Hi, I want us to build an electric cargo drone with fixed wings that takes off and lands straight up. The buyers are firms that set up delivery services for clinics, mines and islands. They add their own ground station and procedures and run it from yards and car parks, so no runway and no launcher. It has to carry 10 kg, and the take-off mass may not pass 35 kg or their permits change. Most trips are lighter: with 3 kg on board I want two hours in the air with a fifth of the battery left, cruising at 18 m/s or more.

The standard parcel is 300 x 150 x 130 mm. It rides inside, and one person has to load it with the aircraft standing on the ground. Keep the span under 4 m. It travels in a van, so it must come apart with ordinary hand tools into pieces no longer than 2.3 m. It flies in rain and dust, IP54. Nobody should ever reach near a live propeller: the ground crew by hand, and the pilot from a distance, must each be able to cut every motor, even if the flight computer has hung.

We'd make about 150 a year. It's a mid-priced working machine: buyers compare prices, but they won't accept one that's always in repair. Remember what we are, a small-series plastics and sheet workshop. We have no laminating room, so we can't lay up shells, and there's no money for steel tools for large parts.

# The design

## What hovering and cruising ask

At 35 kg the aircraft weighs 343 N. A hover rotor must also climb and correct gusts, so I want about 1.6 times the weight in thrust. Two hours aloft decides the rest. Hovering at 35 kg takes about 6.2 kW, which would empty any battery I can carry in under half an hour. A wing has to do the long part.

I compare two ways to combine them. Tilting rotors use each motor twice, but put a pivot and an actuator in the path of the lift load. Four fixed lift rotors and a separate pusher have no such joint. The price is dead weight in cruise: 4 × 0.71 kg of motors and propellers. I take the fixed rotors, because buyers punish repairs more than grams.

## Where the rotors fit

Each lift propeller is 610 mm across. At 86 N it needs 2.6 N m at 5,000 rpm, and the motor is rated at 3.2 N m. At 6,400 rpm it gives 139 N for 4.1 N m, against a 5 N m peak. The motors drive directly, on two ball bearings, without gears.

The four stand evenly about the centre of gravity. The rear discs must pass the trailing edge at y −222: 222 + 305 = 527 mm, so I set the axes at ±540. That leaves 13 mm in plan. Sideways they stand at ±565, which leaves about 150 mm between disc and fuselage.

## A wing from bought tube and formed skin

The span is 3,500 mm and the area about 1.08 m². Bought carbon tubes carry the bending, since we cannot laminate a spar. A 29.9 × 26 joiner crosses the fuselage and slides into a 33 × 30 spar in each wing. A thin rear joiner holds the wing's angle, so the main one takes nearly all the bending at the root. Lift puts about 153 N × 0.72 m = 110 N m there per g, with no relief counted. On a section modulus of 1,124 mm³ that is 98 MPa per g, or 294 MPa at 3 g. Two rotors at full thrust give little more than 1 g does: 280 N × 0.415 m = 116 N m.

The skins are 1 mm vacuum-formed polycarbonate. On widely spaced ribs alone they would buckle early, and more ribs would leave dents between them. Instead, 3 mm foam webs run along the span, at most 39 mm apart in the clear over most of the inner wing. A hinged strip that wide buckles at 3.62 × 2,300 × (1/38.9)² = 5.5 MPa, and bonded edges add to that. I estimate 2.5 MPa of skin stress per g, so the skins may start to buckle a little above 2 g. For 3 g the webs must stand closer, at most √(3.62 × 2,300 / 7.5) = 33 mm apart. One web also stops about 50 mm short of the ribs at both ends, where cables cross. The root rib and the two ribs at the boom are aluminium, because the rotor loads enter there; the others are plywood.

## Booms that carry, pods that only cover

Each boom is a 50 × 1 aluminium tube, bolted under the wing through two milled yokes. One rotor puts 140 N × 0.495 m = 69 N m on it at the front yoke, or 37 MPa. The slot for the electrical plug is the weaker section, at about 50 MPa. Even if a notch triples that, 150 MPa stays below the yield of 6061-T6, about 240 MPa. Fatigue at the slot and the pin holes still has to be worked out before release.

A motor could hang in a moulded pod, but warm plastic creeps under a vibrating load. A turned and milled aluminium arm holds the motor and draws its heat away. It is bonded and screwed into the tube. The pod is a thin ASA fairing.

## Loading from below

The spar crosses above the hold, so a top door would open onto tubes. The belly therefore comes away as a tray on two draw latches, each rated at 900 N. At 3 g the cargo asks 294 N of both together. The hold is 152 mm high, over a floor of 168 × 344 mm, and its mouth is 332 mm long. Lowered to the ground, a 130 mm parcel passes under the edge of the fuselage by about 24 mm. The hold's middle lies 30 mm behind the rotors' centre, so 10 kg moves the balance by only about 8 mm. Four battery packs ahead of the wing balance the tail.

## Tail, steering and pusher

A V-tail needs two panels and two servos, where a cross tail needs three surfaces. The fin below the tail cone doubles as the third leg.

The aileron is the hardest surface to move. At 30 m/s it asks roughly 0.35 N m at the hinge. The 17 mm servo arm and 21.5 mm horn lever turn that into 0.28 N m, against a rated 1.5 N m. The ruddervators are smaller and use the same servo.

In cruise at full mass the pusher gives an estimated 28 N for 1.8 N m at 4,300 rpm; it is rated at 2.6 N m. Its thrust goes through an aluminium firewall into a ring bonded in the tail cone.

## Processes for 150 a year

Fuselage halves, skins, hatches and tray are vacuum-formed in hollow tools. These cost little for large parts and give a true outer face. They ask for draft, rounded edges and a split at the centre plane. Most frames and the floors are laser-cut plywood with tabs that locate each other. Small curved fittings are sintered PA12, without tools. The pods, 600 of each half a year, justify one small mould per half. Ailerons and ruddervators are routed cedar. Screws into metal carry a nylon patch, because liquid thread locker cracks polycarbonate.

## Power, and two ways to cut it

Four 6S packs of 25 Ah make 44.4 V and 50 Ah, or 2.2 kWh. Hover draws about 140 A, 70 A from each string. A solid-state main switch feeds all five motor controllers. It stays on only while two hand switches and a relay in the radio are all closed. None of them depends on the autopilot. One hand switch, behind a magnetic side lid, keeps the motors dead while someone loads. That lid is too near a propeller to reach for while rotors turn, so the other, the stop switch, sits under the port wing tip. The crew closes it last and opens it first.

Heavy pairs run through plugs at the wing roots to the four lift controllers, and three phase wires for each lift motor continue through the booms. The stop switch's lead takes two spare poles of the port plug. The pusher's pair is twisted where it passes the compass. A hose links the pitot tube to the airspeed sensor.

## Building and taking apart

Frames and boards are built as a skeleton and bonded into the starboard half. The wiring is laid in, and the port half closes over seam tapes. Wing ribs are threaded onto the spars, and the upper skin closes the wing before its tip goes on. The stop switch then snaps into the port tip from below. For transport, four M5 bolts free each boom, and each wing slides off after one thumb screw. That screw sits under the middle top hatch, so six hatch screws come out first. Each tail panel has its own thumb screw. Batteries lift out through the front hatch.

## Check against the brief

- **10 kg within 35 kg: missed.** That allows 25 kg empty, and my sum of the parts is about 26.7 kg. Until weight comes out, 35 kg means about 8.3 kg of cargo. Formed shells in place of laminated ones are part of the cause. Heavy trips need smaller packs, lighter by 1.7 kg plus what the changes below add; their current and the balance are still to be worked out.
- **Vertical take-off: met on paper at 35 kg**, with 4 × 139 / 343 = 1.6 times the weight.
- **Two hours with 3 kg: to be tested.** From an estimated 21 A at 35 kg, cruise at 29.7 kg takes 21 × (29.7 / 35)^1.5 = 16.4 A, at about 19 m/s. With two minutes of hover that uses about 36 Ah and leaves 28%.
- **18 m/s: to be tested.** At 21 m/s and 35 kg the wing needs a lift coefficient of 1.2, close to stall, and at 19 m/s and 29.7 kg it needs the same. Both flights must go faster and will use more current. With a fifth of the battery kept back, the lighter one has only about 2 A to spare, so I must first work out its speed and current.
- **Parcel: met**, with 152 mm of height and a 332 mm mouth. **Loading by one person: to be tested**, as the full tray must be held up while a latch is shut on each side. So a flat air cushion with a foot pump comes with every aircraft. It lies under the tray, lifts it some 90 mm to its seat and holds it there.
- **Span under 4 m: met**, 3.5 m.
- **Pieces under 2.3 m: met.** The fuselage is 2.04 m from pitot tip to propeller stud. Hand tools are enough.
- **IP54: to be tested.** The side lid over the hand switch still needs a seal. Hatches have foam seals, but the cooling slots in the tail and under the wings rely on woven screens. Open slots would let spray and dust straight into the wings. The controllers behind them are potted to IP67. The plugs in wings, booms and tail have lip seals, and their soldered backs are potted. The screens cost some cooling, so a hover on a hot day must show that the lift controllers stand it.
- **Two cut-offs, clear of live propellers: met on paper while the main switch works.** The pilot has the relay in the radio, and the ground crew the stop switch. Both act through that one solid-state switch, which can fail closed, so a second must sit in series with it. The lid over the other hand switch lies only about 170 mm from the port rear propeller's disc, seen from above, so it stays shut while rotors turn. The stop switch lies 1,048 mm outboard of that propeller's axis and 452 mm ahead of it: √(1,048² + 452²) − 305 = 836 mm outside the disc, and further from all others.
- **Price: not costed**; parts and hours must be priced before release. **Few repairs: not shown**, until bearings, hinges and links have had an endurance run. The joiner and the wing skins also need a load test at 3 g.

Some weak spots remain. The upright pusher blade clears the ground by 10 mm, so it suits hard yards, not grass. The front feet end only about 110 mm ahead of the balance point, so the aircraft tips forward at roughly 20°. Either can make a live blade splinter on the ground, so legs and fin must grow and the front feet move forward, by amounts I still have to work out. The rear propellers pass close to the wing: I must work out how much of the 13 mm the bending of booms and wing takes up, and move the rear axes back, and the front ones as far forward, if too little is left. Losing one lift rotor in hover means losing the aircraft. A falling 35 kg can kill, so it needs a parachute that, without the autopilot, cuts all five motors and then fires, and clear ground while it hovers too low for one; that weight eats into the two hours. The model below still lacks the saving in weight, the smaller packs, the longer legs and fin, the feet further forward, the closer webs, the second main switch, the side lid's seal, the air cushion and the parachute, and stays unreleased until it has them all.

design.py (build123d, millimetres) builds the pieces and their assembly, and ends with product, the parts list, where each made piece names the folder of its shop programs. Its other words: bodies: what moves as one, the first standing still; joins: how the copies of a body hold; joints: a tree, each at 0 in the pose drawn; loops: pins that close a linkage; cables: drawn only; order: each copy with the way it comes from, and how far; show: about six seconds of the product at work; carries: the load of its use; yearly: how many are made in a year; spec: the ratings, loads, sizes and flows of such a product; drives: what moves each axis; tools: tool points with their payload; balances: it walks, flies, swims or balances. Part 1 of 5:

FILE: design.py
"""Electric VTOL cargo aircraft with four lift rotors, a pusher and a V-tail.

x runs along the starboard wing, y toward the nose, z up; the origin lies on the floor under the rotors' centre.
"""

import math
from functools import cache

from build123d import *


# ---------------------------------------------------------------- laminates
HULL, SKIN, NYLON_WALL = 1.15, 1, 1.3  # walls of the fuselage, of the panels and of sintered fairings
BOND, SEAM, HATCH_GAP, ROUTED_R = 0.12, 0.05, 1, 3.3  # glue line, half a butt seam, gap round a hatch, routed corners
TUBE_BOND, TRAY_BOND = 0.17, 0.19  # the glue lines on a drawn tube and in the deep-drawn cargo tray, which take up their tolerances
TRIM = 0.08  # a formed shell is trimmed this far back from its seams
DRAFT = math.tan(math.radians(2))
PLY, PLY_THIN, PLY_THICK = 4, 3, 6
TAPE_W, TAPE_T, TAPE_REACH = 24, 0.3, 10  # glass tape behind the shells' seams; how far it reaches back from a leading edge

# ---------------------------------------------------------------- fuselage: (y, half width, keel z, crown z, fullness)
NOSE_Y, NOSE_Z, TAIL_Y, THRUST_Z, TAIL_R = 650, 213, -1140, 305, 38
HULL_ROWS = [
    (NOSE_Y, 0, NOSE_Z, NOSE_Z, 2), (640, 26, 188, 238, 2), (610, 56, 162, 269, 2.1), (560, 85, 137, 301, 2.2),
    (480, 110, 117, 334, 2.3), (360, 130, 102, 363, 2.3), (200, 141, 96, 385, 2.3), (0, 142, 98, 391, 2.3),
    (-150, 133, 110, 386, 2.3), (-300, 116, 133, 376, 2.3), (-450, 96, 163, 366, 2.3), (-600, 74, 197, 356, 2.3),
    (-750, 56, 226, 348, 2.3), (-900, 45, 248, 344, 2.2),
    *[(y, TAIL_R, THRUST_Z - TAIL_R, THRUST_Z + TAIL_R, 2) for y in (-1090, TAIL_Y - 20)]]
NOSE_CUT_Y, CONE_Y = 646, -880  # the nose bush completes the dome
FOOT_L, FOOT_W, FOOT_T = 60, 10, 4
# ventral fin: (z, leading edge y, trailing edge y, half thickness)
FIN_ROWS = [(-2, -1066, -1123, 5.5), (14, -1028, -1121, 6.3), (40, -997, -1118, 7.2), (100, -948, -1110, 9),
            (170, -895, -1101, 11), (230, -848, -1094, 13), (290, -800, -1086, 19)]
FIN_FOOT_Y = -1090
STUB_FLARE = [(0, 4), (14, 4.7), (30, 6.5), (50, 9.5), (80, 14)]  # wing root fillet: (depth into the fuselage, growth)
STUB_EDGE_R, FIN_EDGE_R, BLEND_R = 4.6, 4, 6  # a formed sheet needs round edges at the wing root and on the fin
BLADE_BIAS = 0.22  # how far forward a strut's section is thickest
# openings, seen from the side: (rear y, front y, lower z, upper z)
CARGO_BAY = (-210, 150, 50, 202)
HATCHES = {"battery": (175, 450, 300, 450), "avionics": (-195, 135, 368, 450), "radio": (-650, -365, 338, 450)}
# A hatch lies on a frame of two sills and two lips; widths run along the skin from the opening's edge
SILL_OUT, SILL_IN, SILL_T, SILL_CLEAR = 10, 16.5, 1.5, 14  # the last: how far a fuselage frame ends under the opening
GASKET_IN, GASKET_W, GASKET_T, GASKET_SEAT = 11, 5, 3, 2  # the foam is squeezed by a third, inside of the screws
HATCH_SCREW_IN, HATCH_SCREW_END, HATCH_BOSS = 6.5, 24, (8, 9)
VENT_W, VENT_SLANT = 7.5, 45
BELLY_VENTS, BELLY_VENT_L = [-601 - 18 * k for k in range(5)], 72
SIDE_VENTS, SIDE_VENT_Z, SIDE_VENT_L = [-908 - 16 * k for k in range(4)], 275, 26
SCREEN_T, SCREEN_LAP, AERIAL_X = 0.3, 5, 30  # woven screens behind the vents keep out dust and spray, and are brushed from outside
SERVICE_Y, SERVICE_Z, SERVICE_LID, SERVICE_PORT, SERVICE_FLOOR_X = -420, 262, (112, 56), (84, 36), -72
MAGNET, MAGNET_X, MAGNET_PITCH = (6, 3), -88, 66  # two pairs hold the service lid
LATCH_Y, LATCH_TURN, KEEPER_TURN, LATCH_PITCH = -22, -9, -22.5, 10
LATCH_PAD = (28, 6.5, 20, 7)  # its length, its reach from the screws toward the tray's edge and away from it, its thickness
ROD_ANTENNA_Y, ROD_ANTENNA_TURN, ROD_ANTENNA_RAKE, ROD_ANTENNA_L = -272, 118, 33, 205
ANTENNA_STUD, ANTENNA_PAD = (8, 9), (22, 4.5)  # diameter, and depth under the skin
STUB_ANTENNA_Y, STUB_ANTENNA_Z, STUB_ANTENNA_D, STUB_ANTENNA_L = -691, 378, 32, 62
PITOT_D, PITOT_WALL, PITOT_Y, PITOT_TIP_L = 8, 1, (628, 782), 16
FIREWALL_L, FIREWALL_WEB, FIREWALL_WALL, FIREWALL_FLANGE, FIREWALL_SCREW_Y = 22, 4, 3.5, 2, -1125
TAIL_RING_L, TAIL_RING_WALL, GROMMET = 30, 2, (14, 10.4)  # the grommet's hole and bore
# seam tapes between the openings: (rear y, front y, 1 along the crown or -1 along the keel), and up the fin's edges
HULL_TAPES = {"Nose crown tape": (462, 625, 1), "Middle crown tape": (-353, -207, 1), "Tail crown tape": (-1106, -662, 1),
              "Nose keel tape": (156, 625, -1), "Middle keel tape": (-590, -216, -1), "Tail keel tape": (-815, -684, -1)}
FIN_TAPE_Z, FIN_TAPE_W = (20, 222), 8

# ---------------------------------------------------------------- inside the fuselage
NOSE_FRAME_Y, BAY_FRONT_Y, BAY_REAR_Y, MID_FRAME_Y, AFT_FRAME_Y = 466, 152.5, -212.5, -520, -780
FRAME_RIM, TAB_W, TAB_PLAY = 20, 20, 0.2
# middles of the plates; the hold reaches from its floor up to the deck, 152 high, and takes 12 litres
DECK_Z, BAY_SILL_Z, BATTERY_FLOOR_Z, AVIONICS_Z, PUSHER_TRAY_Z, CARGO_FLOOR_Z = 298, 205, 158, 228, 264, 142
AVIONICS_W, PUSHER_TRAY_W, CARGO_FLOOR_W = 110, 56, 168
CARGO_WALL_Y, CRADLE_Y, CRADLE_RIM, KEEL_LAP_Z = (-204, 144), LATCH_Y + (LATCH_PAD[0] + PLY) / 2 + 0.35, 14, 120
BAY_WINDOW, BAY_WINDOW_R, BAY_GASKET_OUT = [(104, -196), (120, -30), (120, 136)], 35, 3  # the starboard corners of the hold's mouth
TRAY_PINS, TRAY_PIN = [(99.5, -191), (115, 131)], (6, 10, 14)  # diameter, collar, length
TRAY_RIM_Z = BAY_SILL_Z - PLY - GASKET_SEAT
HANGER_X, HANGER_TABS = 100, (-140, -68, 4)
BATTERY, BATTERY_Y, BATTERY_PLAY, STRAP_W, STRAP_T, STRAP_PITCH = (90, 210, 65), 312, 2, 25, 1.5, 110
BATTERY_BOX_H, RAIL_TABS, STOP_TAB_Z, STOP_NOTCH = 88, (-90, 0, 90), 68, (124, 66)
BATTERY_PAD, BATTERY_PAD_X = (20, 80, 3), 76  # foam on the stops, which the packs squeeze by a third
# boards on the deck: (width, length, thickness, y)
POWER_BOARD, REGULATOR_BOARD, BOARD_CORNER, BOARD_HOLE_IN, STANDOFF_L = (188, 122, 2.5, 87), (128, 104, 1.6, -72), 4, 6, 10
# on the power board, from its middle: pack sockets, the controllers' pairs of terminals, the plug for the regulators, the main switch
PACK_SOCKET, PACK_SOCKET_X, PACK_SOCKET_Y, PACK_PITCH, PACK_PLUG_L = (36, 32, 18), (-63, -21, 21, 63), 56, 18, 20
LIFT_FEED_X, FEED_Y, FEED_PITCH, AUX_PLUG, MAIN_SWITCH = (40, 72), -42, 16, (-20, -18), (56, 40, 20, 32, -6)
PACK_PIN_D, PACK_PIN_BACK, SWITCH_BLADE, SWITCH_BLADE_Y, LEAD_PLAY, LEAD_L = 6, 8, (42.6, 1.6), 13, 0.4, 3.5  # their soldered pins and blades
# on the regulator board: its inlet, and the outlets of its six converters, a row each for the ailerons, the ruddervators and the avionics
INLET_PLUG, OUTLET_X, OUTLET_Y = (-20, 45), 57, (27, -2, -31)
# bought boxes: (width, length, height, x, y)
AUTOPILOT, RADIO, RECEIVER, AIRSPEED = (46, 84, 26, 0, -285), (40, 66, 16, 18, -385), (40, 52, 14, 18, -468), (20, 30, 12, 0, 444)
MOUNTING_PAD, DAMPER_T, PUSHER_ESC_Y = (20, 30, 2), 4, -585
MOTOR_PLUG, MOTOR_PLUG_FLATS, PUSHER_PLUG_AT, LIFT_PLUG_BACK = (13.5, 36), 11, (9, -672), 190  # the last: from the rotor's axis

# ---------------------------------------------------------------- wing and tail panels
# A panel's frame: x along the span, y forward, z = 0 in the chord plane.
# "nose_wall": the skin's wall ahead of its straight part; "bond": the glue line under the skin.
# A flank: (slope of its straight rear part, that part's share of the chord, nose control points as shares of the chord).
EDGE = 1.15  # half the trailing edge's thickness
WING_Z, ROOT_X, TIP_X = 314, 150, 1594
WING = {
    "lead": (ROOT_X, 158, -0.093), "trail": (0, -222, 0),  # (x, y there, slope)
    1: (0.19, 0.32, (0.20, 0.80, 0.118, 0.048)),  # aerofoil
    -1: (0.052, 0.62, (0.16, 0.94, 0.045, 0.027)),
    "hinge": (0, -161, 0), "hinge_height": 8.5, "surface": (885, 1592), "hinges": (935, 1235, 1535),
    "servo": (1029, -81), "travel": 20, "root": ROOT_X, "end": TIP_X, "nose_wall": SKIN, "bond": BOND}
TAIL_ANGLE, TAIL_ROOT_X, TAIL_TIP_X = 28, 66, 448
TAIL_FLANK = (0.07, 0.72, (0.10, 0.93, 0.056, 0.028))
TAIL = {
    "lead": (TAIL_ROOT_X, -819, -0.36), "trail": (TAIL_ROOT_X, -1096, -0.12), 1: TAIL_FLANK, -1: TAIL_FLANK,
    "hinge": (TAIL_ROOT_X, -1021, -0.19), "hinge_height": 5.4, "surface": (82, 445), "hinges": (140, 370),
    "servo": (155, -968), "travel": 25, "root": TAIL_ROOT_X, "end": TAIL_TIP_X, "nose_wall": 1.08, "bond": 0.19}
PANELS = {"wing": WING, "tail": TAIL}
# tips, beyond the panel's end: (x, leading edge y, rise)
WING_TIP_ROWS = [(1625, 21, 1), (1660, 13, 5), (1692, -10, 14), (1718, -54, 28), (1737, -120, 43), (1750, -200, 58)]
TAIL_TIP_ROWS = [(468, -966, 0), (487, -983, 0), (504, -1012, 0), (518, -1060, 0), (527, -1132, 0)]
TAIL_FLARE = [(0, 0), (14, 1.5), (28, 5), (44, 9)]

# ---------------------------------------------------------------- booms and legs
BOOM_X, BOOM_Z, BOOM_D, BOOM_WALL, ROTOR_Y = 565, 273, 50, 1, 540
POD_NECK = 95  # from the rotor's axis to the end of the boom tube
# pod: (y from the rotor's axis, half width, half height, fullness)
POD_ROWS = [(-POD_NECK, 25, 25, 2), (-80, 25.5, 25, 2), (-64, 28, 25, 2.1), (-50, 34, 25, 2.3), (-36, 43, 25, 2.6),
            (-20, 51.5, 25, 2.9), (0, 55, 25, 3), (20, 51, 24.5, 2.9), (35, 42.5, 22.5, 2.7), (46, 30, 18, 2.4),
            (52, 18, 12, 2.2), (55, 4, 3, 2)]
POD_MOUTH_D, POD_DRAIN_D = 90, 48
POD_WALL, POD_COLLAR_L, POD_RIB_T, POD_RIB_Y = 1.7, 10, 1.2, -52
# saddle: (y, half width, keel and crown from the boom's axis, fullness of the upper half)
SADDLE_ROWS = [(215, 26.4, -26.4, 26.4, 2), (185, 27.5, -27.5, 28, 2), (155, 29, -29, 33, 2.2), (125, 29.5, -29.5, 40, 2.6),
               (80, 29.5, -29.5, 44, 4), (0, 29.5, -29.5, 44, 5), (-110, 29.5, -29.5, 46, 5), (-170, 29, -29, 46, 4),
               (-215, 28, -28, 41, 2.6), (-245, 27.2, -27.2, 30, 2.1), (-270, 26.4, -26.4, 26.4, 2)]
SADDLE_WALL, SADDLE_HOLLOW, SADDLE_SOLE = 1.5, (-195, 105), (56, -12)  # it is solid ahead of this y and under this z, over the leg
LEG_LEAN = 3.5
# leg: (depth under the boom's axis, leading edge y, trailing edge y, half thickness)
LEG_ROWS = [(12, 178, 36, 21), (32, 170, 42, 15), (60, 162, 45, 11.5), (130, 146, 47, 9.5), (200, 129, 48, 7.5), (269.2, 112, 49, 5.5)]
LEG_WALL, LEG_SPAR, LEG_SPAR_Y, LEG_COLLARS, LEG_COLLAR = 1.6, (0, 0, 12, 10, 29.7, 204.7), 96, (60, 130, 204), (22, 8)
YOKE_Y, YOKE_D, YOKE_T, YOKE_W, YOKE_TOP, YOKE_BOLT_X, YOKE_PIN = (45, -135), 55, 10, 44, 43, 14, (4, 20)
YOKE_PIN_HOLE = YOKE_PIN[0] - 0.02  # reamed under size, a press fit for the ISO 2338 m6 dowel
BOOM_PLUG_Y, BOOM_PLUG_Z, BOOM_SLOT, LEAD_IN = -50, 35, (18, 56), 0.5
BOOM_DRAIN_D, BOOM_DRAIN_RUN = 5, 10  # a drain in the tube's floor, so far from each motor arm's spigot, lets out the rain that the pods let in
# motor arm: its spigot in the boom tube, its hollow neck up to the end wall, and the deck under the motor
SPIGOT_L, SPIGOT_SCREWS, MOTOR_ARM_D, MOTOR_ARM_BORE, MOTOR_ARM_WALL_Y, MOTOR_ARM_NOTCH = 30, (8, 22), 44.2, 41.2, (-50, -46), (16, 14)
MOTOR_DECK_T, MOTOR_DECK_FRONT, MOTOR_DECK_HOLE, MOTOR_SEAT = 6, 24, 16, -5  # the seat's height from the boom's axis

# ---------------------------------------------------------------- inside the panels
# tubes: (y, z, outside, bore, first x, last x)
MAIN_SPAR, REAR_SLEEVE, TIP_SPAR = (4, 8, 33, 30, ROOT_X, 870), (-140, 5.5, 14, 12, ROOT_X, 350), (4, 8, 20, 18, 690, 1293)
SPLICE_L = 20  # two bushes hold the tip spar inside the main spar
MAIN_JOINER, REAR_JOINER = (*MAIN_SPAR[:2], 29.9, 26, -480, 480), (*REAR_SLEEVE[:2], 11.9, 8, -340, 340)
STUB_INSIDE_X = ROOT_X - SEAM - HULL - BOND
MAIN_SLEEVE, CROSS_SLEEVE = ((*tube[:4], -STUB_INSIDE_X, STUB_INSIDE_X) for tube in (MAIN_SPAR, REAR_SLEEVE))
TAIL_JOINER, TAIL_SPAR = (-897, 0, 12, 8, 14, 204), (-1012, 0, 8, 6, 14, 430)
# ribs: (x of the middle, thickness); the root rib and the two at the boom are aluminium, as they carry the rotors' moments
METAL_RIBS, ROOT_RIB_T, METAL_RIB_T, METAL_RIB_RIM = (0, 2, 3), 4, 3, 5
WING_RIBS = [(ROOT_X + ROOT_RIB_T / 2, ROOT_RIB_T), (345, PLY_THIN), (BOOM_X - 30, METAL_RIB_T), (BOOM_X + 30, METAL_RIB_T), (740, PLY_THIN),
             (881, PLY_THIN), (1110, PLY_THIN), (1290, PLY_THIN), (1570, PLY_THIN)]
STIFFENER_T, STIFFENER_LAP = 3, 7
SPAR_FRONT, SPAR_REAR = (MAIN_SPAR[0] + way * ((MAIN_SPAR[2] + STIFFENER_T) / 2 + BOND) for way in (1, -1))
# (y, the rib that it starts at, the rib that it ends at)
STIFFENERS = [*[(y, 0, 2) for y in (94, 58, SPAR_FRONT, SPAR_REAR, -56, -95, -129, -163)],
              (58, 3, 5), (SPAR_FRONT, 3, 7), *[(y, 3, 8) for y in (SPAR_REAR, -56, -95, -129)], (-163, 3, 5)]
TAIL_RIBS = [(TAIL_ROOT_X + 2, PLY), (201, PLY_THIN), (428, PLY_THIN)]
TIP_SPIGOT, HARDPOINT_L, HARDPOINT_T, HARDPOINT_TAB = 9, 22, 4, 14
POWER_PLUG, SIGNAL_PLUG, PLUG_R = (40, 14, 12, 4), (16, 8, 10, 1), 2.5  # width, height, depth, pin; their corners
ROOT_POWER, ROOT_SIGNAL, ROOT_LOCK, TAIL_SIGNAL = (-64, 8), (-27, 8), (-108, 7), (-955, 0)  # (y, z) on the root rib
# cable ways in the ribs: (y, z, width, height)
SERVO_WAY, PHASE_WAY, FEED_WAY, SIGNAL_WAY = (-82, 10, 14, 9), (BOOM_PLUG_Y, 19, 40, 9), (-75.5, 9, 28, 24), (-35, 10, 14, 14)
WAY_R, WAY_LINING, WAY_LIP = 3, 1.2, 0.8  # their corners, and the rubber that lines those in the metal ribs
TAIL_LOCK_X, TAIL_LOCK_Z, TAIL_LOCK_HOLE, BOLT_WAY_D = 56, 18, 4.5, 10
CLINCH = (4, 5.4, 0.9, 7.9, 2)  # the wing lock's clinch nut: thread, shank and its length, body and its height
LOWER_SKIN_TILT = 5  # the wing's lower skin lies in its tool turned so far about its leading edge
STOP_SWITCH, STOP_SEAT_T = (1613, -88), 2.5  # the stop switch's x and y in the port wing tip, and the thickness of its seat

# ---------------------------------------------------------------- controls
HINGE_D, HINGE_L, HINGE_GAP, SURFACE_APEX, SURFACE_BEVEL, SURFACE_GAP = 3.8, 17, 1.2, 0.6, 30, 1.5
HINGE_BORE = (HINGE_D + 0.2, HINGE_L + 3)
HINGE_BLOCKS = {"Aileron hinge block": ("wing", 0, 30), "Inner tail hinge block": ("tail", 0, 14), "Outer tail hinge block": ("tail", 1, 24)}  # hinge, width
COVER, COVER_T, COVER_HOLES, SERVO_WINDOW, FRAME_T = 72, 1.5, 62, 56, 3
COVER_BOSS, PANEL_BOSS = (6, 7.5), (8, 11.5)  # diameter and height, for two diameters of thread
SERVO, SERVO_X, SERVO_AXIS_Y = (32, 35, 15), -2, -8  # a 15 mm wing servo
SERVO_PLUG, SERVO_PLUG_Y = (8, 4, 12, 4), -12  # width, height, length, and its depth in the servo's socket
SERVO_HOLES = [(-8, 21.5), (0, 21.5), (-8, -21.5), (0, -21.5), (-22, 4), (-22, -4)]
ARM_X, ARM_T, ARM_L, BALL_X, BALL_D, LINK_L, ROD_L = 17.5, 3, 17, 23.5, 5, 17, 55
HORN_BALL, HORN_TANG = (-4, -13), (-13, -31)  # the ball's y and z, and the tang's ends, from under the hinge
COOLER, COOLER_AT, COOLER_HOLES, COOLER_WINDOW, COOLER_SLOT = (122, 110), (432, -72), (113, 101), (104, 92), (44, 7)
ESC, ESC_HOLES, ESC_EAR, ESC_ROWS, ESC_SEAT = (78, 34, 17), 88, 2, (24, -16), 19

# ---------------------------------------------------------------- motors and propellers
# outrunners: bell, length, bolt circle, shaft, bearing outside, slots, poles, hub, hub's end
LIFT_MOTOR = {"bell": 86, "length": 40, "bolts": 36, "shaft": 12, "bearing": 24, "slots": 24, "poles": 28, "hub": 32, "seat": 58}
PUSH_MOTOR = {"bell": 68, "length": 64, "bolts": 40, "shaft": 10, "bearing": 22, "slots": 12, "poles": 14, "hub": 28, "seat": 83}
MOTOR_BASE_T, BEARING_W, PROP_BOLTS, CLAMP_T = 7, 6, 23, 2
LIFT_PROP = {"across": 610, "pitch": 203, "hub": (36, 10), "bore": 10, "chord": 58}
PUSH_PROP = {"across": 590, "pitch": 356, "hub": (34, 14), "bore": 8, "chord": 52}
BLADE = [(0.025, 0.36), (0.14, 0.62), (0.3, 0.98), (0.45, 1), (0.62, 0.86), (0.8, 0.62), (0.93, 0.4), (1, 0.2)]  # (radius, chord) as shares
# rotors: (name, x, y, blade angle, hand)
ROTORS = [("front right rotor", BOOM_X, ROTOR_Y, -58, 1), ("rear right rotor", BOOM_X, -ROTOR_Y, 14, -1),
          ("front left rotor", -BOOM_X, ROTOR_Y, 33, -1), ("rear left rotor", -BOOM_X, -ROTOR_Y, 0, 1)]
PUSHER_ANGLE = 41.5


# ================================================================ outer forms
def smooth(xs, values, x):
    """The value at x on a cubic through the given ones that never overshoots them."""
    rates = [(b - a) / (q - p) for a, b, p, q in zip(values, values[1:], xs, xs[1:])]
    slopes = [rates[0], *(2 * p * q / (p + q) if p * q > 0 else 0 for p, q in zip(rates, rates[1:])), rates[-1]]
    k = max([0] + [i for i in range(len(rates)) if xs[i] <= x])
    step = xs[k + 1] - xs[k]
    t = (x - xs[k]) / step
    return ((1 + 2 * t) * (1 - t) ** 2 * values[k] + t * (1 - t) ** 2 * step * slopes[k]
            + t * t * (3 - 2 * t) * values[k + 1] + t * t * (t - 1) * step * slopes[k + 1])


def spread(rows, count, bunch=0.8):
    """Rows along their outline, closer together toward both ends, which keeps a loft fair."""
    run = [0]
    for a, b in zip(rows, rows[1:]):
        run.append(run[-1] + math.dist(a[:3], b[:3]))
    shares = [(1 - bunch) * t + bunch * math.sin(math.pi * t / 2) ** 2 for t in (k / (count - 1) for k in range(count))]
    return [[smooth(run, column, run[-1] * share) for column in zip(*rows)] for share in shares]


def spline(points, tangents=None):
    return Edge.make_spline([Vector(p) for p in points], tangents, parameters=list(range(len(points))), scale=False)


def swell(turn, fullness):
    """The point of the unit superellipse in that direction."""
    c, s = math.cos(turn), math.sin(turn)
    radius = (abs(c) ** fullness + abs(s) ** fullness) ** (-1 / fullness)
    return radius * c, radius * s


def hull_row(y):
    """Half width, keel, crown and fullness of the fuselage at y."""
    run = [math.sqrt(NOSE_Y - row[0]) for row in HULL_ROWS]
    return [smooth(run, column, math.sqrt(max(NOSE_Y - y, 0))) for column in list(zip(*HULL_ROWS))[1:]]


def hull_station(y, inset):
    """The row that lies inset under the skin at y, with its own y first."""
    row, fore, aft = hull_row(y), hull_row(y + 0.05), hull_row(y - 0.05)
    slopes = [(a - b) / 0.1 for a, b in zip(fore, aft)]
    shift = inset * slopes[0] / math.hypot(1, slopes[0])
    return [y + shift, *(v + s * shift + way * inset * math.hypot(1, s) for v, s, way in zip(row, slopes, (-1, 1, -1, 0)))]


def hull_point(row, turn):
    """x and z on a fuselage section; crown and keel lean in from the seam by the draft."""
    half, keel, crown, fullness = row
    u, v = swell(turn, fullness)
    lean = DRAFT * min(1, (fullness - 2) / 0.2)  # a round section has draft of itself
    return half * u, (keel + crown) / 2 + ((crown - keel) / 2 - lean * half * abs(u) * (1 - abs(u))) * v


def hull_ring(y, row):
    """A fuselage section."""
    points = [hull_point(row, math.radians(a)) for a in range(-90, 91, 15)]
    pace = row[0] * math.radians(15)
    return Wire([spline([(way * x, y, z) for x, z in points[::way]], [Vector(pace, 0, DRAFT * pace) * way, Vector(-pace, 0, DRAFT * pace) * way])
                 for way in (1, -1)])


@cache
def hull_body(inset=0.0):
    """The bare fuselage, inset under its skin."""
    first, last, count = 0.9, math.sqrt(NOSE_Y - CONE_Y), 26  # close together at the nose, then even along the tail cone
    ys = [NOSE_Y - (first + (last - first) * k / count) ** 2 for k in range(count)] + list(range(CONE_Y, HULL_ROWS[-1][0] - 1, -40))
    stations = [hull_station(y, inset) for y in ys]
    return Solid.make_loft([hull_ring(y, row) for y, *row in stations])


def hull_spot(y, turn, inset=0.0):
    """The plane that touches the fuselage at y, turn degrees up from the starboard side: z outward, y forward."""
    def at(station, angle):
        station, *row = hull_station(station, inset)
        x, z = hull_point(row, math.radians(angle))
        return Vector(x, station, z)
    along, around = at(y + 1, turn) - at(y - 1, turn), at(y, turn + 3) - at(y, turn - 3)
    normal = along.cross(around).normalized()
    return Plane(at(y, turn), x_dir=along.cross(normal), z_dir=normal)


def blade_points(lead, trail, half, turns=tuple(math.radians(a) for a in range(0, 181, 15))):
    """One flank of a strut's section with rounded edges, as (thickness, y)."""
    return [(half * math.sin(t) * (1 + BLADE_BIAS * math.cos(t)), (lead + trail) / 2 + (lead - trail) / 2 * math.cos(t)) for t in turns]


@cache
def fin_body(inset=0.0):
    """The ventral fin: a thin blade, padded all round so that its swept edges are round."""
    rows, rims = spread(FIN_ROWS, 16, bunch=0.3), []
    turns = [math.pi * (k / 24) ** 2 * (3 - k / 12) for k in range(25)]  # close together round both edges
    for below, (z, lead, trail, half), above in zip(rows[:1] + rows, rows, rows[1:] + rows[-1:]):
        front, rear = (math.hypot(1, (above[k] - below[k]) / (above[0] - below[0])) for k in (1, 2))
        lead, trail, half, points = lead - FIN_EDGE_R * front, trail + FIN_EDGE_R * rear, half - FIN_EDGE_R, []
        for turn, (x, y) in zip(turns, blade_points(lead, trail, half, turns)):
            slant = front if turn < math.pi / 2 else rear
            out = Vector((lead - trail) / 2 * math.sin(turn), slant * half * (math.cos(turn) + BLADE_BIAS * math.cos(2 * turn))).normalized() * (FIN_EDGE_R - inset)
            points.append((x + out.X, y + slant * out.Y))
        ends = [Vector(points[1][0], 0), Vector(-points[-2][0], 0)]
        rims.append(Wire([spline([(way * x, y, z) for x, y in points[::way]], ends[::way]) for way in (1, -1)]))
    return Solid.make_loft(rims)


def edge_y(panel, edge, x):
    start, y, slope = panel[edge]
    return y + (x - start) * slope


def flank(panel, side, x, inset=0.0, lead=None, cut=0.0):
    """The upper (side 1) or lower (-1) flank at x as (y, z): the trailing edge less cut, the end of the straight, then the nose."""
    slope, straight, (handle, crest, height, nose) = panel[side]
    trail = edge_y(panel, "trail", x)
    chord = (edge_y(panel, "lead", x) if lead is None else lead) - trail
    poles = [Vector(u * chord, EDGE + slope * u * chord) for u in (straight, straight + handle)]
    poles += [Vector(crest * chord, height * chord), Vector(chord * (1 - DRAFT * nose), nose * chord), Vector(chord, 0)]
    curve = Edge.make_bezier(*poles).geom_adaptor()
    spots = [(Vector(cut, EDGE + slope * cut), Vector(1, slope))]
    spots += [(Vector(curve.Value(t)), Vector(curve.DN(t, 1))) for t in (math.sin(k * math.pi / 30) * 0.5 + k / 30 for k in range(16))]
    points = [p + Vector(way.Y, -way.X).normalized() * inset for p, way in spots]
    return [(trail + p.X, side * p.Y) for p in points[:-1]] + [(trail + points[-1].X, 0)]


def foil(panel, x, inset=0.0, lead=None, rise=0.0, cut=0.0, at=None):
    """The closed aerofoil across x, inset under the skin and cut short at the trailing edge."""
    cut = max(cut, 2 * (inset + 0.4 - EDGE) / (panel[1][0] + panel[-1][0]))
    upper, lower = ([Vector(x if at is None else at, y, z + rise) for y, z in flank(panel, side, x, inset, lead, cut)] for side in (1, -1))
    return Wire([Edge.make_line(*upper[:2]), spline(upper[1:]), spline(lower[:0:-1]), Edge.make_line(lower[1], lower[0]),
                 Edge.make_line(lower[0], upper[0])])


def fillet_foil(panel, x, at, growth):
    """The aerofoil of x, grown all round and set at another station: a section of a root fillet."""
    upper, lower = ([Vector(at, y, z) for y, z in flank(panel, side, x, -growth)] for side in (1, -1))
    back = Edge.make_tangent_arc(lower[0], lower[0] - lower[1], upper[0])
    return Wire([Edge.make_line(*upper[:2]), spline(upper[1:]), spline(lower[:0:-1]), Edge.make_line(lower[1], lower[0]), back])


@cache
def stub_body(inset=0.0):
    """The wing root fillet of the fuselage."""
    face = ROOT_X - SEAM
    stub = Solid.make_loft([fillet_foil(WING, ROOT_X, face - max(depth, inset), growth - inset) for depth, growth in STUB_FLARE])
    return Pos(0, 0, WING_Z) * stub.fillet(STUB_EDGE_R - 0.7 * inset, stub.edges().group_by(Axis.X)[-1])


@cache
def fuselage_body(inset=0.0):
    """The fuselage with its fin and its starboard wing root."""
    whole = hull_body(inset)
    for part in (stub_body(inset), fin_body(inset)):
        joined = whole.fuse(part)
        whole = joined.fillet(BLEND_R + inset, new_edges(whole, part, combined=joined))
    return whole


def hull_section(plane, at, bond=BOND):
    """The room inside the skin, cut by a plane that lies at this offset along its normal, as a flat face."""
    plane = plane.offset(at)
    return plane.to_local_coords(hull_body(HULL + bond).intersect(Face.make_rect(4000, 4000, plane)).faces()[0])


def slab(x=(-2000, 2000), y=(-2000, 2000), z=(-2000, 2000)):
    """The room between these limits."""
    return Solid.make_box(x[1] - x[0], y[1] - y[0], z[1] - z[0], Plane((x[0], y[0], z[0])))


def beside_hatch(opening, y, inward):
    """The plane that touches the skin at y, so far in from the starboard edge of a top opening."""
    turns, run = range(0, 91, 3), [0]
    points = [hull_point(hull_station(y, HULL)[1:], math.radians(turn)) for turn in turns]
    for a, b in zip(points, points[1:]):
        run.append(run[-1] + math.dist(a, b))
    return hull_spot(y, smooth(run, turns, smooth([z for _, z in points], run, opening[2]) + inward))


def hatch_zone(opening, inward):
    """The room round a top opening's skin, less a rim of this width; its flanks stand square to the skin."""
    rear, front, rims = opening[0] + inward, opening[1] - inward, []
    for y in (rear + (front - rear) * k / 6 for k in range(7)):
        spot = beside_hatch(opening, y, inward)
        low, high = (spot.from_local_coords((0, 0, way * SILL_OUT)) for way in (-1, 1))
        side = [(low.X, low.Z), (high.X, high.Z), (high.X, opening[3])]
        rims.append(Wire.make_polygon([(way * x, y, z) for way in (1, -1) for x, z in side[::way]]))
    return Solid.make_loft(rims)


def skin_spot(panel, side, x, y):
    """The plane that touches a panel's skin over (x, y), z up."""
    at = lambda u, v: Vector(u, v, smooth(*zip(*flank(panel, side, u)), v))
    return Plane(at(x, y), z_dir=(at(x + 1, y) - at(x - 1, y)).cross(at(x, y + 1) - at(x, y - 1)))


def skin_tilt(panel, side):
    return Location((0, 0, 0), (1, panel["lead"][2], 0), LOWER_SKIN_TILT * (panel is WING and side < 0))


def skin_body(panel, side):
    """The upper or lower skin of a panel; its nose is trimmed square to the tool's pull."""
    rims, lean = [], Plane(skin_tilt(panel, side)).y_dir.Z
    back = 3 * TRIM if lean else TRIM
    for x in (panel["root"] + back, panel["end"] - back):
        outer, inner = ([Vector(x, y, z or side * (TRIM + (SKIN - inset) * lean)) for y, z in flank(panel, side, x, inset)] for inset in (0, panel["nose_wall"]))
        inner[:2] = [point - Vector(0, 0, side * SKIN * math.hypot(1, panel[side][0])) for point in outer[:2]]
        rims.append(Wire([Edge.make_line(*outer[:2]), spline(outer[1:]), Edge.make_line(outer[-1], inner[-1]),
                          spline(inner[:0:-1]), Edge.make_line(inner[1], inner[0]), Edge.make_line(inner[0], outer[0])]))
    return Solid(Shell([Face(face.outer_wire()) if face.is_planar else face for face in Solid.make_loft(rims, ruled=True).faces()]))


def tip_body(panel, rows, inset=0.0):
    """A panel's tip; its hollow ends where the tip gets thin."""
    start = panel["end"] + SEAM
    stations = spread([(start, edge_y(panel, "lead", start), 0), *rows], 2 * len(rows) + 2)
    if inset:
        stations = [(start + inset, *stations[0][1:]), *(row for row in stations[1:] if row[0] < rows[-1][0] - 30)]
    return Solid.make_loft([foil(panel, x, inset, lead - inset, rise) for x, lead, rise in stations])


def tail_fillet_body(inset=0.0):
    """The fillet between a tail panel and the tail cone, in the panel's frame."""
    face, deep = TAIL_ROOT_X - SEAM - inset, TAIL_FLARE[-1][0]
    if inset:
        return Solid.make_loft([foil(TAIL, TAIL_ROOT_X, inset, at=face), foil(TAIL, TAIL_ROOT_X - deep / 2, -inset, cut=12, at=face - deep)])
    return Solid.make_loft([fillet_foil(TAIL, TAIL_ROOT_X - depth, face - depth, growth) for depth, growth in TAIL_FLARE])


@cache
def over_boom():
    """The wing's underside and all above it, in the boom's frame."""
    rims = []
    for x in (-BOOM_D, BOOM_D):
        low = [Vector(x, y, z + WING_Z - BOOM_Z) for y, z in flank(WING, -1, BOOM_X + x, -0.3, cut=-0.3)]
        up = Vector(0, 0, BOOM_D)
        rims.append(Wire([Edge.make_line(*low[:2]), spline(low[1:]), *Wire.make_polygon([low[-1], low[-1] + up, low[0] + up, low[0]], close=False).edges()]))
    return Solid.make_loft(rims, ruled=True)


def ring(y, half, keel, crown, above, below):
    """A closed section across y; above and below are the fullness of its halves."""
    points = [swell(math.radians(a), above if a > 0 else below) for a in range(-90, 91, 15)]
    pace = Vector(half * math.radians(15), 0)
    return Wire([spline([(way * half * u, y, v * (crown if v > 0 else -keel)) for u, v in points[::way]], [pace * way, -pace * way]) for way in (1, -1)])


@cache
def pod_body(inset=0.0):
    return Solid.make_loft([ring(y - inset * max(y, 0) / 45, half - inset * 1.1, inset - high, high - inset, n, n) for y, half, high, n in spread(POD_ROWS, 22)])


@cache
def saddle_body(inset=0.0):
    return Solid.make_loft([ring(y, half - inset, keel + inset, crown - inset, n, 2) for y, half, keel, crown, n in spread(SADDLE_ROWS, 26)])


@cache
def leg_body(inset=0.0):
    rims = []
    for depth, lead, trail, half in spread(LEG_ROWS, 12):
        points = blade_points(lead - 2 * inset, trail + 3 * inset, half - inset)
        points += [(-x, y) for x, y in points[-2:0:-1]]
        rims.append(Wire([Edge.make_spline([Vector(x, y, 2 * inset - depth) for x, y in points], periodic=True)]))
    return Solid.make_loft(rims)


# ================================================================ frames that things sit in
ACROSS, ALONG = Plane.XZ, Plane.YZ  # planes of fuselage frames (normal aft) and of ribs (normal to starboard)
WING_AT, TAIL_AT = Pos(0, 0, WING_Z), Pos(0, 0, THRUST_Z) * Rot(0, -TAIL_ANGLE, 0)
PANEL_AT = {"wing": WING_AT, "tail": TAIL_AT}
BOOM_AT = Pos(BOOM_X, 0, BOOM_Z)
LEG_AT = BOOM_AT * Rot(0, LEG_LEAN, 0)
FLIP = Rot(180, 0, 0)
LOW = (Align.CENTER, Align.CENTER, Align.MIN)
HIGH = (Align.CENTER, Align.CENTER, Align.MAX)


def flat_face(panel, side, x, y):
    """The plane of a flank's straight part over (x, y): x along the span, z up."""
    slope, sweep = panel[side][0], panel["trail"][2]
    z = side * (EDGE + slope * (y - edge_y(panel, "trail", x)))
    return Plane((x, y, z), x_dir=(1, 0, -side * slope * sweep), z_dir=(side * slope * sweep, -side * slope, 1))


def hinge_point(panel, x):
    return flat_face(panel, -1, x, edge_y(panel, "hinge", x)).origin + Vector(0, 0, panel["hinge_height"])


def hinge_plane(panel, x):
    """At the hinge line: x along it, y forward."""
    axis = (hinge_point(panel, x + 1) - hinge_point(panel, x)).normalized()
    return Plane(hinge_point(panel, x), x_dir=axis, z_dir=Vector(0, 0, 1) - axis * axis.Z)


def surface_bed(panel):
    """A control surface's own frame: on its underside, below the inner end of the hinge line."""
    hinge = hinge_plane(panel, panel["surface"][0])
    up = flat_face(panel, -1, 0, 0).z_dir
    return Plane(hinge.origin - up * panel["hinge_height"] * up.Z, x_dir=hinge.x_dir, z_dir=up)


def servo_plane(panel):
    return flat_face(panel, -1, *panel["servo"])


def horn_plane(panel):
    """On the underside below the hinge line, in line with the servo arm: x forward, y up, z outboard."""
    bay = servo_plane(panel)
    spot = bay.from_local_coords((ARM_X, 0, 0))
    aft = edge_y(panel, "hinge", spot.X) - spot.Y
    return Plane(bay.from_local_coords((ARM_X, aft, 0)), x_dir=bay.y_dir, z_dir=bay.x_dir)


def link_ends(panel):
    """Centres of the balls on the servo arm and on the horn."""
    return (servo_plane(panel).from_local_coords((BALL_X, SERVO_AXIS_Y, SERVO[2] / 2 - ARM_L)),
            horn_plane(panel).from_local_coords((*HORN_BALL, BALL_X - ARM_X)))


def corners(width, length):
    return [(x * width / 2, y * length / 2) for x in (-1, 1) for y in (-1, 1)]


def circle_of(across, count, start=45):
    return [(across / 2 * math.cos(t), across / 2 * math.sin(t)) for t in (math.radians(start + 360 * k / count) for k in range(count))]


COOLER_PLANE = flat_face(WING, -1, *COOLER_AT)
STOP_SEAT = flat_face(WING, -1, *STOP_SWITCH).location * FLIP * Rot(0, 0, 90)  # z points down, out of the wing tip
LATCH_PLANE, KEEPER_PLANE = (Plane(p.origin, x_dir=p.y_dir, z_dir=p.z_dir) for p in (hull_spot(LATCH_Y, LATCH_TURN), hull_spot(LATCH_Y, KEEPER_TURN)))
KEEPER_BAR = (0, 8, 2.6)
ANTENNA_PLANE = hull_spot(ROD_ANTENNA_Y, ROD_ANTENNA_TURN)
MAGNET_SPOTS = [Plane((MAGNET_X, SERVICE_Y + way * MAGNET_PITCH / 2, SERVICE_Z), z_dir=(1, 0, 0)) for way in (1, -1)]
FIREWALL_SPOTS = [Plane((x, FIREWALL_SCREW_Y, THRUST_Z + z), z_dir=(x, 0, z)) for x, z in circle_of(2 * TAIL_R, 4)]
PUSHER_LEAD_SPOT, STUB_LEAD_HOLE = hull_spot(-1070, -20), (hull_spot(STUB_ANTENNA_Y, 84), 6)
HATCH_SPOTS = {name: [beside_hatch(opening, y, HATCH_SCREW_IN) for y in (opening[0] + HATCH_SCREW_END, sum(opening[:2]) / 2, opening[1] - HATCH_SCREW_END)]
               for name, opening in HATCHES.items()}
BOOM_BOLTS = [(BOOM_X + x, y) for x in (-YOKE_BOLT_X, YOKE_BOLT_X) for y in YOKE_Y]


def handed(part):
    """The port twin of a starboard piece."""
    with BuildPart() as twin:
        add(part)
        mirror(about=Plane.YZ, mode=Mode.REPLACE)
    return twin.part


def bores(holes, depth=6):
    """Cutters for holes given as (plane, diameter), reaching depth to either side of the plane."""
    return [Solid.make_cylinder(d / 2, 2 * depth, plane.offset(-depth)) for plane, d in holes]


def to_port(plane):
    flip = lambda v: Vector(-v.X, v.Y, v.Z)
    return Plane(flip(plane.origin), x_dir=-flip(plane.x_dir), z_dir=flip(plane.z_dir))


# ================================================================ fuselage
def latch_holes(plane):
    return [Plane(plane.from_local_coords((x, 0, 0)), z_dir=plane.z_dir) for x in (-LATCH_PITCH / 2, LATCH_PITCH / 2)]


def side_openings(way):
    """What the router cuts from the side of the starboard (1) or port (-1) half, as faces in (y, z)."""
    with BuildSketch() as openings:
        for rear, front, low, high in (CARGO_BAY, *HATCHES.values()):
            with Locations(((rear + front) / 2, (low + high) / 2)):
                RectangleRounded(front - rear, high - low, ROUTED_R)
        with Locations([(y, SIDE_VENT_Z) for y in SIDE_VENTS]):
            SlotOverall(SIDE_VENT_L, VENT_W, rotation=90)
        with Locations((0, WING_Z)):
            for spot, (width, height, *_) in ((ROOT_POWER, POWER_PLUG), (ROOT_SIGNAL, SIGNAL_PLUG)):
                with Locations(spot):
                    RectangleRounded(width + 3, height + 3, ROUTED_R)
            for tube in (MAIN_JOINER, REAR_JOINER):
                with Locations(tube[:2]):
                    Circle(tube[2] / 2 + 0.3)
        if way < 0:
            with Locations((SERVICE_Y, SERVICE_Z)):
                RectangleRounded(*SERVICE_PORT, 8)
    return openings.sketch


def belly_vent_end(y):
    """The centre of the round end of a belly vent, on the skin."""
    turns = [math.radians(a) for a in range(-90, 0, 5)]
    x, z = zip(*[hull_point(hull_row(y), turn) for turn in turns])
    reach = (BELLY_VENT_L - VENT_W) / 2
    return Vector(reach, y, smooth(x, z, reach))


def drilled_holes(way):
    """Holes of a fuselage half as (plane on the skin, diameter), drawn on the starboard side."""
    holes = [(plane, 3.4) for plane in latch_holes(LATCH_PLANE)] + [(plane, 6.5) for plane in FIREWALL_SPOTS if plane.origin.X > 0]
    holes.append((Plane((ROOT_X, ROOT_LOCK[0], WING_Z + ROOT_LOCK[1]), z_dir=(1, 0, 0)), 4.5))
    for y, d in ((TAIL_JOINER[0], TAIL_JOINER[2] + 0.5), (TAIL_SPAR[0], TAIL_SPAR[2] + 0.5), (TAIL_SIGNAL[0], 8)):
        holes.append((Plane(TAIL_AT * Pos(TAIL_R + 2, y, 0) * Rot(0, 90, 0)), d))
    if way > 0:
        return holes + [(PUSHER_LEAD_SPOT, GROMMET[0]), STUB_LEAD_HOLE]
    return holes + [(to_port(ANTENNA_PLANE), ANTENNA_STUD[0] + 0.4)]


def fuselage_half(way):
    with BuildPart() as half:
        add(fuselage_body())
        add(fuselage_body(HULL), mode=Mode.SUBTRACT)
        add(slab(x=(TRIM, 2 * ROOT_X), y=(TAIL_Y + TRIM, NOSE_CUT_Y - TRIM), z=(FOOT_T + TRIM, 500)), mode=Mode.INTERSECT)
        extrude(ALONG * side_openings(way), 2 * ROOT_X, dir=(1, 0, 0), mode=Mode.SUBTRACT)
        with BuildSketch(*[Plane(Pos(belly_vent_end(y)) * Rot(0, VENT_SLANT - 90, 0)) for y in BELLY_VENTS]):
            with Locations((-BELLY_VENT_L / 2, 0)):
                SlotCenterToCenter(BELLY_VENT_L, VENT_W)
        extrude(amount=BELLY_VENT_L / 2, both=True, mode=Mode.SUBTRACT)
        add(bores(drilled_holes(way), 8), mode=Mode.SUBTRACT)
    return half.part


def make_right_fuselage_half():
    return fuselage_half(1)


def make_left_fuselage_half():
    return handed(fuselage_half(-1))


def hatch(opening, holes):
    """The part of the fuselage skin that closes an opening."""
    rear, front, low, high = opening
    with BuildPart() as lid:
        add(hull_body())
        add(hull_body(HULL), mode=Mode.SUBTRACT)
        add(slab(y=(rear + HATCH_GAP, front - HATCH_GAP), z=(low + HATCH_GAP, high - HATCH_GAP)), mode=Mode.INTERSECT)
        add(bores(holes), mode=Mode.SUBTRACT)
    return lid.part


HATCH_HOLES = {name: [(side, 3.4) for spot in spots for side in (spot, to_port(spot))] for name, spots in HATCH_SPOTS.items()}
TRAY_HOLES = [(side, 3.4) for plane in latch_holes(KEEPER_PLANE) for side in (plane, to_port(plane))]


def make_hatch(name):
    return hatch(HATCHES[name], HATCH_HOLES[name])


def make_cargo_tray():
    return hatch(CARGO_BAY, TRAY_HOLES)


@cache
def hatch_frame(name):
    """A flange under the skin round an opening, and a lower ledge inside it for the gasket."""
    opening = HATCHES[name]
    with BuildPart() as frame:
        add(hatch_zone(opening, -SILL_OUT))
        add(hull_body(HULL + BOND), mode=Mode.INTERSECT)
        add(hull_body(HULL + GASKET_SEAT + SILL_T), mode=Mode.SUBTRACT)
        add(hatch_zone(opening, 0).cut(hull_body(HULL + GASKET_SEAT)), mode=Mode.SUBTRACT)
        add(hatch_zone(opening, SILL_IN), mode=Mode.SUBTRACT)
    return frame.part


def make_sill(name, end):
    """The rear (0) or front (1) end of a hatch's frame, which also straps the fuselage's seam."""
    edge, inward = HATCHES[name][end], 1 - 2 * end
    with BuildPart() as sill:
        add(hatch_frame(name))
        add(slab(y=sorted((edge - inward * 2 * SILL_OUT, edge + inward * (SILL_IN + 1)))), mode=Mode.INTERSECT)
        if (name, end) == ("battery", 0):  # relieved at the blend of the wing root
            add(slab(y=(edge - 2 * SILL_OUT, edge - 3), z=(0, WING_Z + 10)), mode=Mode.SUBTRACT)
    return sill.part


@cache
def make_lip(name):
    """The starboard side of a hatch's frame, with blind bosses that its screws pull the hatch down on."""
    (rear, front, *_), (across, depth), short = HATCHES[name], HATCH_BOSS, SILL_IN + 1 + BOND
    with BuildPart() as lip:
        add(hatch_frame(name))
        add(slab(x=(0, ROOT_X), y=(rear + short, front - short)), mode=Mode.INTERSECT)
        with Locations([spot.offset(-HULL - 2 * BOND) for spot in HATCH_SPOTS[name]]):
            Cylinder(across / 2, depth - HULL, align=HIGH)
            Cylinder(2, depth - HULL - SILL_T, align=HIGH, mode=Mode.SUBTRACT)
    return lip.part


def under_tapes(y):
    """The heights between which a frame at y stays clear of the seam tapes."""
    half, keel, crown, fullness = hull_row(y)
    drop = (crown - keel) / 2 * (1 - (1 - (TAPE_W / 2 / half) ** fullness) ** (1 / fullness)) + HULL + BOND + TAPE_T + 1.2
    return keel + drop, crown - drop


def make_frame(y, plates, top=500, window=False):
    """A ring frame across the fuselage. plates: (z, x of the tabs) of the floors that are let into it."""
    outline, (half, keel, crown, _), clear = hull_section(ACROSS, -y - math.copysign(PLY / 2, y)), hull_row(y), under_tapes(y)
    bulkhead = y in (BAY_FRONT_Y, BAY_REAR_Y)  # shut below the bay's sill, where the weather gets round the tray
    levels = [z for z, _ in plates[-2 if bulkhead else -1:]]
    lights = zip([z + PLY / 2 + 5 for z in levels], [z - PLY / 2 - 5 for z in levels[1:]] + [min(crown - FRAME_RIM, top - FRAME_RIM / 2)])
    with BuildPart() as frame:
        with BuildSketch():
            add(outline)
            if bulkhead:  # relieved at the blend of the wing root
                band = Face.make_rect(4 * half, 60, Plane((0, WING_Z)))
                add(band - Face(outline.outer_wire().offset_2d(-1)), mode=Mode.SUBTRACT)
            with Locations((0, min(top, clear[1]))):
                Rectangle(4 * half, 4 * half, align=(Align.CENTER, Align.MIN), mode=Mode.SUBTRACT)
            if not bulkhead:
                with Locations((0, clear[0])):
                    Rectangle(4 * half, 4 * half, align=(Align.CENTER, Align.MAX), mode=Mode.SUBTRACT)
            for low, high in lights:
                with BuildSketch(mode=Mode.SUBTRACT):
                    with Locations((0, (keel + crown) / 2)):
                        Ellipse(half - FRAME_RIM * 0.6, (crown - keel) / 2 - FRAME_RIM * 0.6)
                    with Locations((0, (low + high) / 2)):
                        Rectangle(2 * half, high - low, mode=Mode.INTERSECT)
            with Locations([(x, z) for z, tabs in plates for x in tabs]):
                Rectangle(TAB_W + TAB_PLAY, PLY + TAB_PLAY, mode=Mode.SUBTRACT)
            if window:  # cooling air passes under the floors
                floor = plates[0][0] - PLY / 2
                with Locations((0, (keel + floor) / 2)):
                    SlotOverall(half * 0.7, floor - keel - FRAME_RIM, mode=Mode.SUBTRACT)
        extrude(amount=PLY / 2, both=True)
    return frame.part


WIDE_TABS, NARROW_TABS = (-55, 55), (-30, 30)
FRAMES = {
    "Nose frame": (NOSE_FRAME_Y, [(BATTERY_FLOOR_Z, NARROW_TABS)]),
    "Front bulkhead": (BAY_FRONT_Y, [(BATTERY_FLOOR_Z, NARROW_TABS), (BAY_SILL_Z, WIDE_TABS), (DECK_Z, WIDE_TABS)]),
    "Rear bulkhead": (BAY_REAR_Y, [(BAY_SILL_Z, WIDE_TABS), (AVIONICS_Z, NARROW_TABS), (DECK_Z, WIDE_TABS)]),
    "Mid frame": (MID_FRAME_Y, [(AVIONICS_Z, NARROW_TABS), (PUSHER_TRAY_Z, (0,))], HATCHES["radio"][2] - SILL_CLEAR, True),
    "Aft frame": (AFT_FRAME_Y, [(PUSHER_TRAY_Z, (0,))])}


def floor_outline(rear, front, tabs, width=4 * ROOT_X, z=None):
    """A floor between two frames, with tabs into both: of that width at most, and out to the skin at height z."""
    with BuildSketch() as outline:
        with Locations((0, (rear + front) / 2)):
            Rectangle(width, front - rear - PLY)
        if z:
            add(hull_section(Plane.XY, z), mode=Mode.INTERSECT)
        with Locations([(x, y) for x in tabs for y in (rear, front)]):
            Rectangle(TAB_W, PLY)
    return outline.sketch


def board_holes(board):
    return corners(*(size - 2 * BOARD_HOLE_IN for size in board[:2]))

def make_deck():
    """The hold's shut ceiling; the boards stand on top of it."""
    with BuildPart() as deck:
        with BuildSketch():
            add(floor_outline(BAY_REAR_Y, BAY_FRONT_Y, WIDE_TABS, z=DECK_Z + PLY / 2))
            with Locations([(x, y) for x in (-HANGER_X, HANGER_X) for y in HANGER_TABS]):
                Rectangle(PLY + TAB_PLAY, TAB_W + TAB_PLAY, mode=Mode.SUBTRACT)
            with Locations([(x, board[3] + y) for board in (POWER_BOARD, REGULATOR_BOARD) for x, y in board_holes(board)]):
                Circle(1.7, mode=Mode.SUBTRACT)
        extrude(amount=PLY / 2, both=True)
    return deck.part


def both_sides(points):
    return [*points, *((-x, y) for x, y in points[::-1])]


def bay_window(out=0, radius=BAY_WINDOW_R):
    """The hold's mouth seen from above, grown by out."""
    with BuildSketch() as window:
        Polygon(*both_sides([(x + out, y + out * way) for (x, y), way in zip(BAY_WINDOW, (-1, 0, 1))]), align=None)
        fillet(window.vertices(), radius)
    return window.sketch


def make_bay_sill():
    """Stiffens the edge of the cargo opening from bulkhead to bulkhead; the tray's pins enter it, and its gasket seals on it."""
    with BuildPart() as sill:
        with BuildSketch():
            add(floor_outline(BAY_REAR_Y, BAY_FRONT_Y, WIDE_TABS, z=BAY_SILL_Z - PLY / 2))
            add(bay_window(), mode=Mode.SUBTRACT)
            with Locations(both_sides(TRAY_PINS)):
                Circle(TRAY_PIN[0] / 2 + 0.3, mode=Mode.SUBTRACT)
        extrude(amount=PLY / 2, both=True)
    return sill.part


def make_tray_rim():
    rear, front = CARGO_WALL_Y
    with BuildPart() as rim:
        with BuildSketch():
            with Locations((0, (rear + front) / 2)):
                Rectangle(4 * ROOT_X, front - rear + 2 * PLY)
            add(hull_section(Plane.XY, TRAY_RIM_Z - PLY / 2), mode=Mode.INTERSECT)
            add(bay_window(), mode=Mode.SUBTRACT)
            with Locations(both_sides(TRAY_PINS)):
                Circle(TRAY_PIN[0] / 2 + BOND, mode=Mode.SUBTRACT)
        extrude(amount=PLY / 2, both=True)
    return rim.part


def make_tray_pin():
    """Its cone finds the hole in the sill, and its collar sets the gasket's squeeze; z = 0 is the rim's top."""
    d, collar, length = TRAY_PIN
    with BuildPart() as pin:
        with BuildSketch(Plane.XZ):
            Polygon((0, -PLY), (d / 2, -PLY), (d / 2, 0), (collar / 2, 0), (collar / 2, GASKET_SEAT), (d / 2, GASKET_SEAT), (d / 2, length / 2),
                    (d / 6, length), (0, length), align=None)
        revolve(axis=Axis.Z)
    return pin.part


STRAP_Y = (BATTERY_Y - STRAP_PITCH / 2, BATTERY_Y + STRAP_PITCH / 2)
STOP_Y = tuple(BATTERY_Y + way * (BATTERY[1] / 2 + BATTERY_PLAY + PLY_THICK / 2) for way in (-1, 1))
RAIL_X = BATTERY[0] + STRAP_T + 0.5 + PLY / 2


def make_battery_floor():
    with BuildPart() as floor:
        with BuildSketch():
            add(floor_outline(BAY_FRONT_Y, NOSE_FRAME_Y, NARROW_TABS, z=BATTERY_FLOOR_Z - PLY / 2))
            with Locations([(way * (BATTERY[0] + STRAP_T / 2), y) for way in (-1, 1) for y in STRAP_Y]):
                Rectangle(PLY, STRAP_W + 2, mode=Mode.SUBTRACT)
            with Locations([(x, y) for x in WIDE_TABS for y in STOP_Y]):
                Rectangle(TAB_W + TAB_PLAY, PLY_THICK + TAB_PLAY, mode=Mode.SUBTRACT)
            with Locations([(x, BATTERY_Y + y) for x in (-RAIL_X, RAIL_X) for y in RAIL_TABS]):
                Rectangle(PLY + TAB_PLAY, TAB_W + TAB_PLAY, mode=Mode.SUBTRACT)
            with Locations([(way * BATTERY[0] / 2, BATTERY_Y) for way in (-1, 1)]):
                SlotOverall(160, 50, rotation=90, mode=Mode.SUBTRACT)
        extrude(amount=PLY / 2, both=True)
    return floor.part


def make_battery_stop():
    """An end of the box round the packs, let into the floor and both rails; its open notch passes the leads, and fingers to lift a pack."""
    with BuildPart() as stop:
        with BuildSketch():
            with Locations((0, PLY / 2)):
                Rectangle(2 * RAIL_X - PLY, BATTERY_BOX_H, align=(Align.CENTER, Align.MIN))
            with Locations([(x, 0) for x in WIDE_TABS]):
                Rectangle(TAB_W, PLY)
            with Locations((0, STOP_TAB_Z)):
                Rectangle(2 * RAIL_X + PLY, TAB_W)
            with Locations((0, PLY / 2 + BATTERY_BOX_H)):
                RectangleRounded(STOP_NOTCH[0], 2 * STOP_NOTCH[1], 12, mode=Mode.SUBTRACT)
        extrude(amount=PLY_THICK / 2, both=True)
    return stop.part


def make_battery_rail():
    """A side of the box round the packs."""
    span = STOP_Y[1] - STOP_Y[0]
    with BuildPart() as rail:
        with BuildSketch():
            with Locations((0, PLY / 2)):
                Rectangle(span + 3 * PLY_THICK, BATTERY_BOX_H, align=(Align.CENTER, Align.MIN))
            with Locations([(y, 0) for y in RAIL_TABS]):
                Rectangle(TAB_W, PLY)
            with Locations((0, STOP_TAB_Z)):
                with GridLocations(span, 0, 2, 1):
                    Rectangle(PLY_THICK + TAB_PLAY, TAB_W + TAB_PLAY, mode=Mode.SUBTRACT)
            with Locations([(y - BATTERY_Y, BATTERY_BOX_H / 2) for y in STRAP_Y]):
                Circle(24, mode=Mode.SUBTRACT)
        extrude(amount=PLY / 2, both=True)
    return rail.part


def make_avionics_tray():
    with BuildPart() as tray:
        with BuildSketch():
            add(floor_outline(MID_FRAME_Y, BAY_REAR_Y, NARROW_TABS, AVIONICS_W))
            with Locations((-26, -425)):
                SlotOverall(140, 30, rotation=90, mode=Mode.SUBTRACT)
        extrude(amount=PLY / 2, both=True)
    return tray.part


def make_pusher_tray():
    with BuildPart() as tray:
        with BuildSketch():
            add(floor_outline(AFT_FRAME_Y, MID_FRAME_Y, (0,), PUSHER_TRAY_W))
            with Locations([(0, PUSHER_ESC_Y + way * ESC_HOLES / 2) for way in (-1, 1)]):
                Circle(2.15, mode=Mode.SUBTRACT)
            with Locations((0, PUSHER_ESC_Y - 145)):  # air from the belly vents
                SlotOverall(62, 32, rotation=90, mode=Mode.SUBTRACT)
        extrude(amount=PLY / 2, both=True)
    return tray.part


def make_spar_hanger():
    """Carries the deck, and with it both bulkheads, on the wing sleeves."""
    foot = DECK_Z + PLY / 2
    with BuildPart() as hanger:
        with BuildSketch():
            with Locations(((HANGER_TABS[0] + HANGER_TABS[-1]) / 2, foot)):
                Rectangle(HANGER_TABS[-1] - HANGER_TABS[0], 8, align=(Align.CENTER, Align.MIN))
            with Locations([(y, DECK_Z) for y in HANGER_TABS]):
                Rectangle(TAB_W, PLY)
            for y, z, d, *_ in (MAIN_SLEEVE, CROSS_SLEEVE):
                with Locations((y, foot)):
                    Rectangle(d + 10, WING_Z + z - foot, align=(Align.CENTER, Align.MIN))
                with Locations((y, WING_Z + z)):
                    Circle(d / 2 + 5)
                    Circle(d / 2 + 0.1, mode=Mode.SUBTRACT)
        extrude(amount=PLY / 2, both=True)
    return hanger.part


def make_cargo_wall(y):
    outline = hull_section(ACROSS, -y - math.copysign(PLY / 2, y), TRAY_BOND)
    with BuildPart() as wall:
        with BuildSketch():
            add(outline)
            with Locations((0, TRAY_RIM_Z - PLY / 2)):
                Rectangle(4 * ROOT_X, 4 * ROOT_X, align=(Align.CENTER, Align.MIN), mode=Mode.SUBTRACT)
            with Locations([(x, CARGO_FLOOR_Z) for x in NARROW_TABS]):
                Rectangle(TAB_W + TAB_PLAY, PLY + TAB_PLAY, mode=Mode.SUBTRACT)
        extrude(amount=PLY / 2, both=True)
    return wall.part
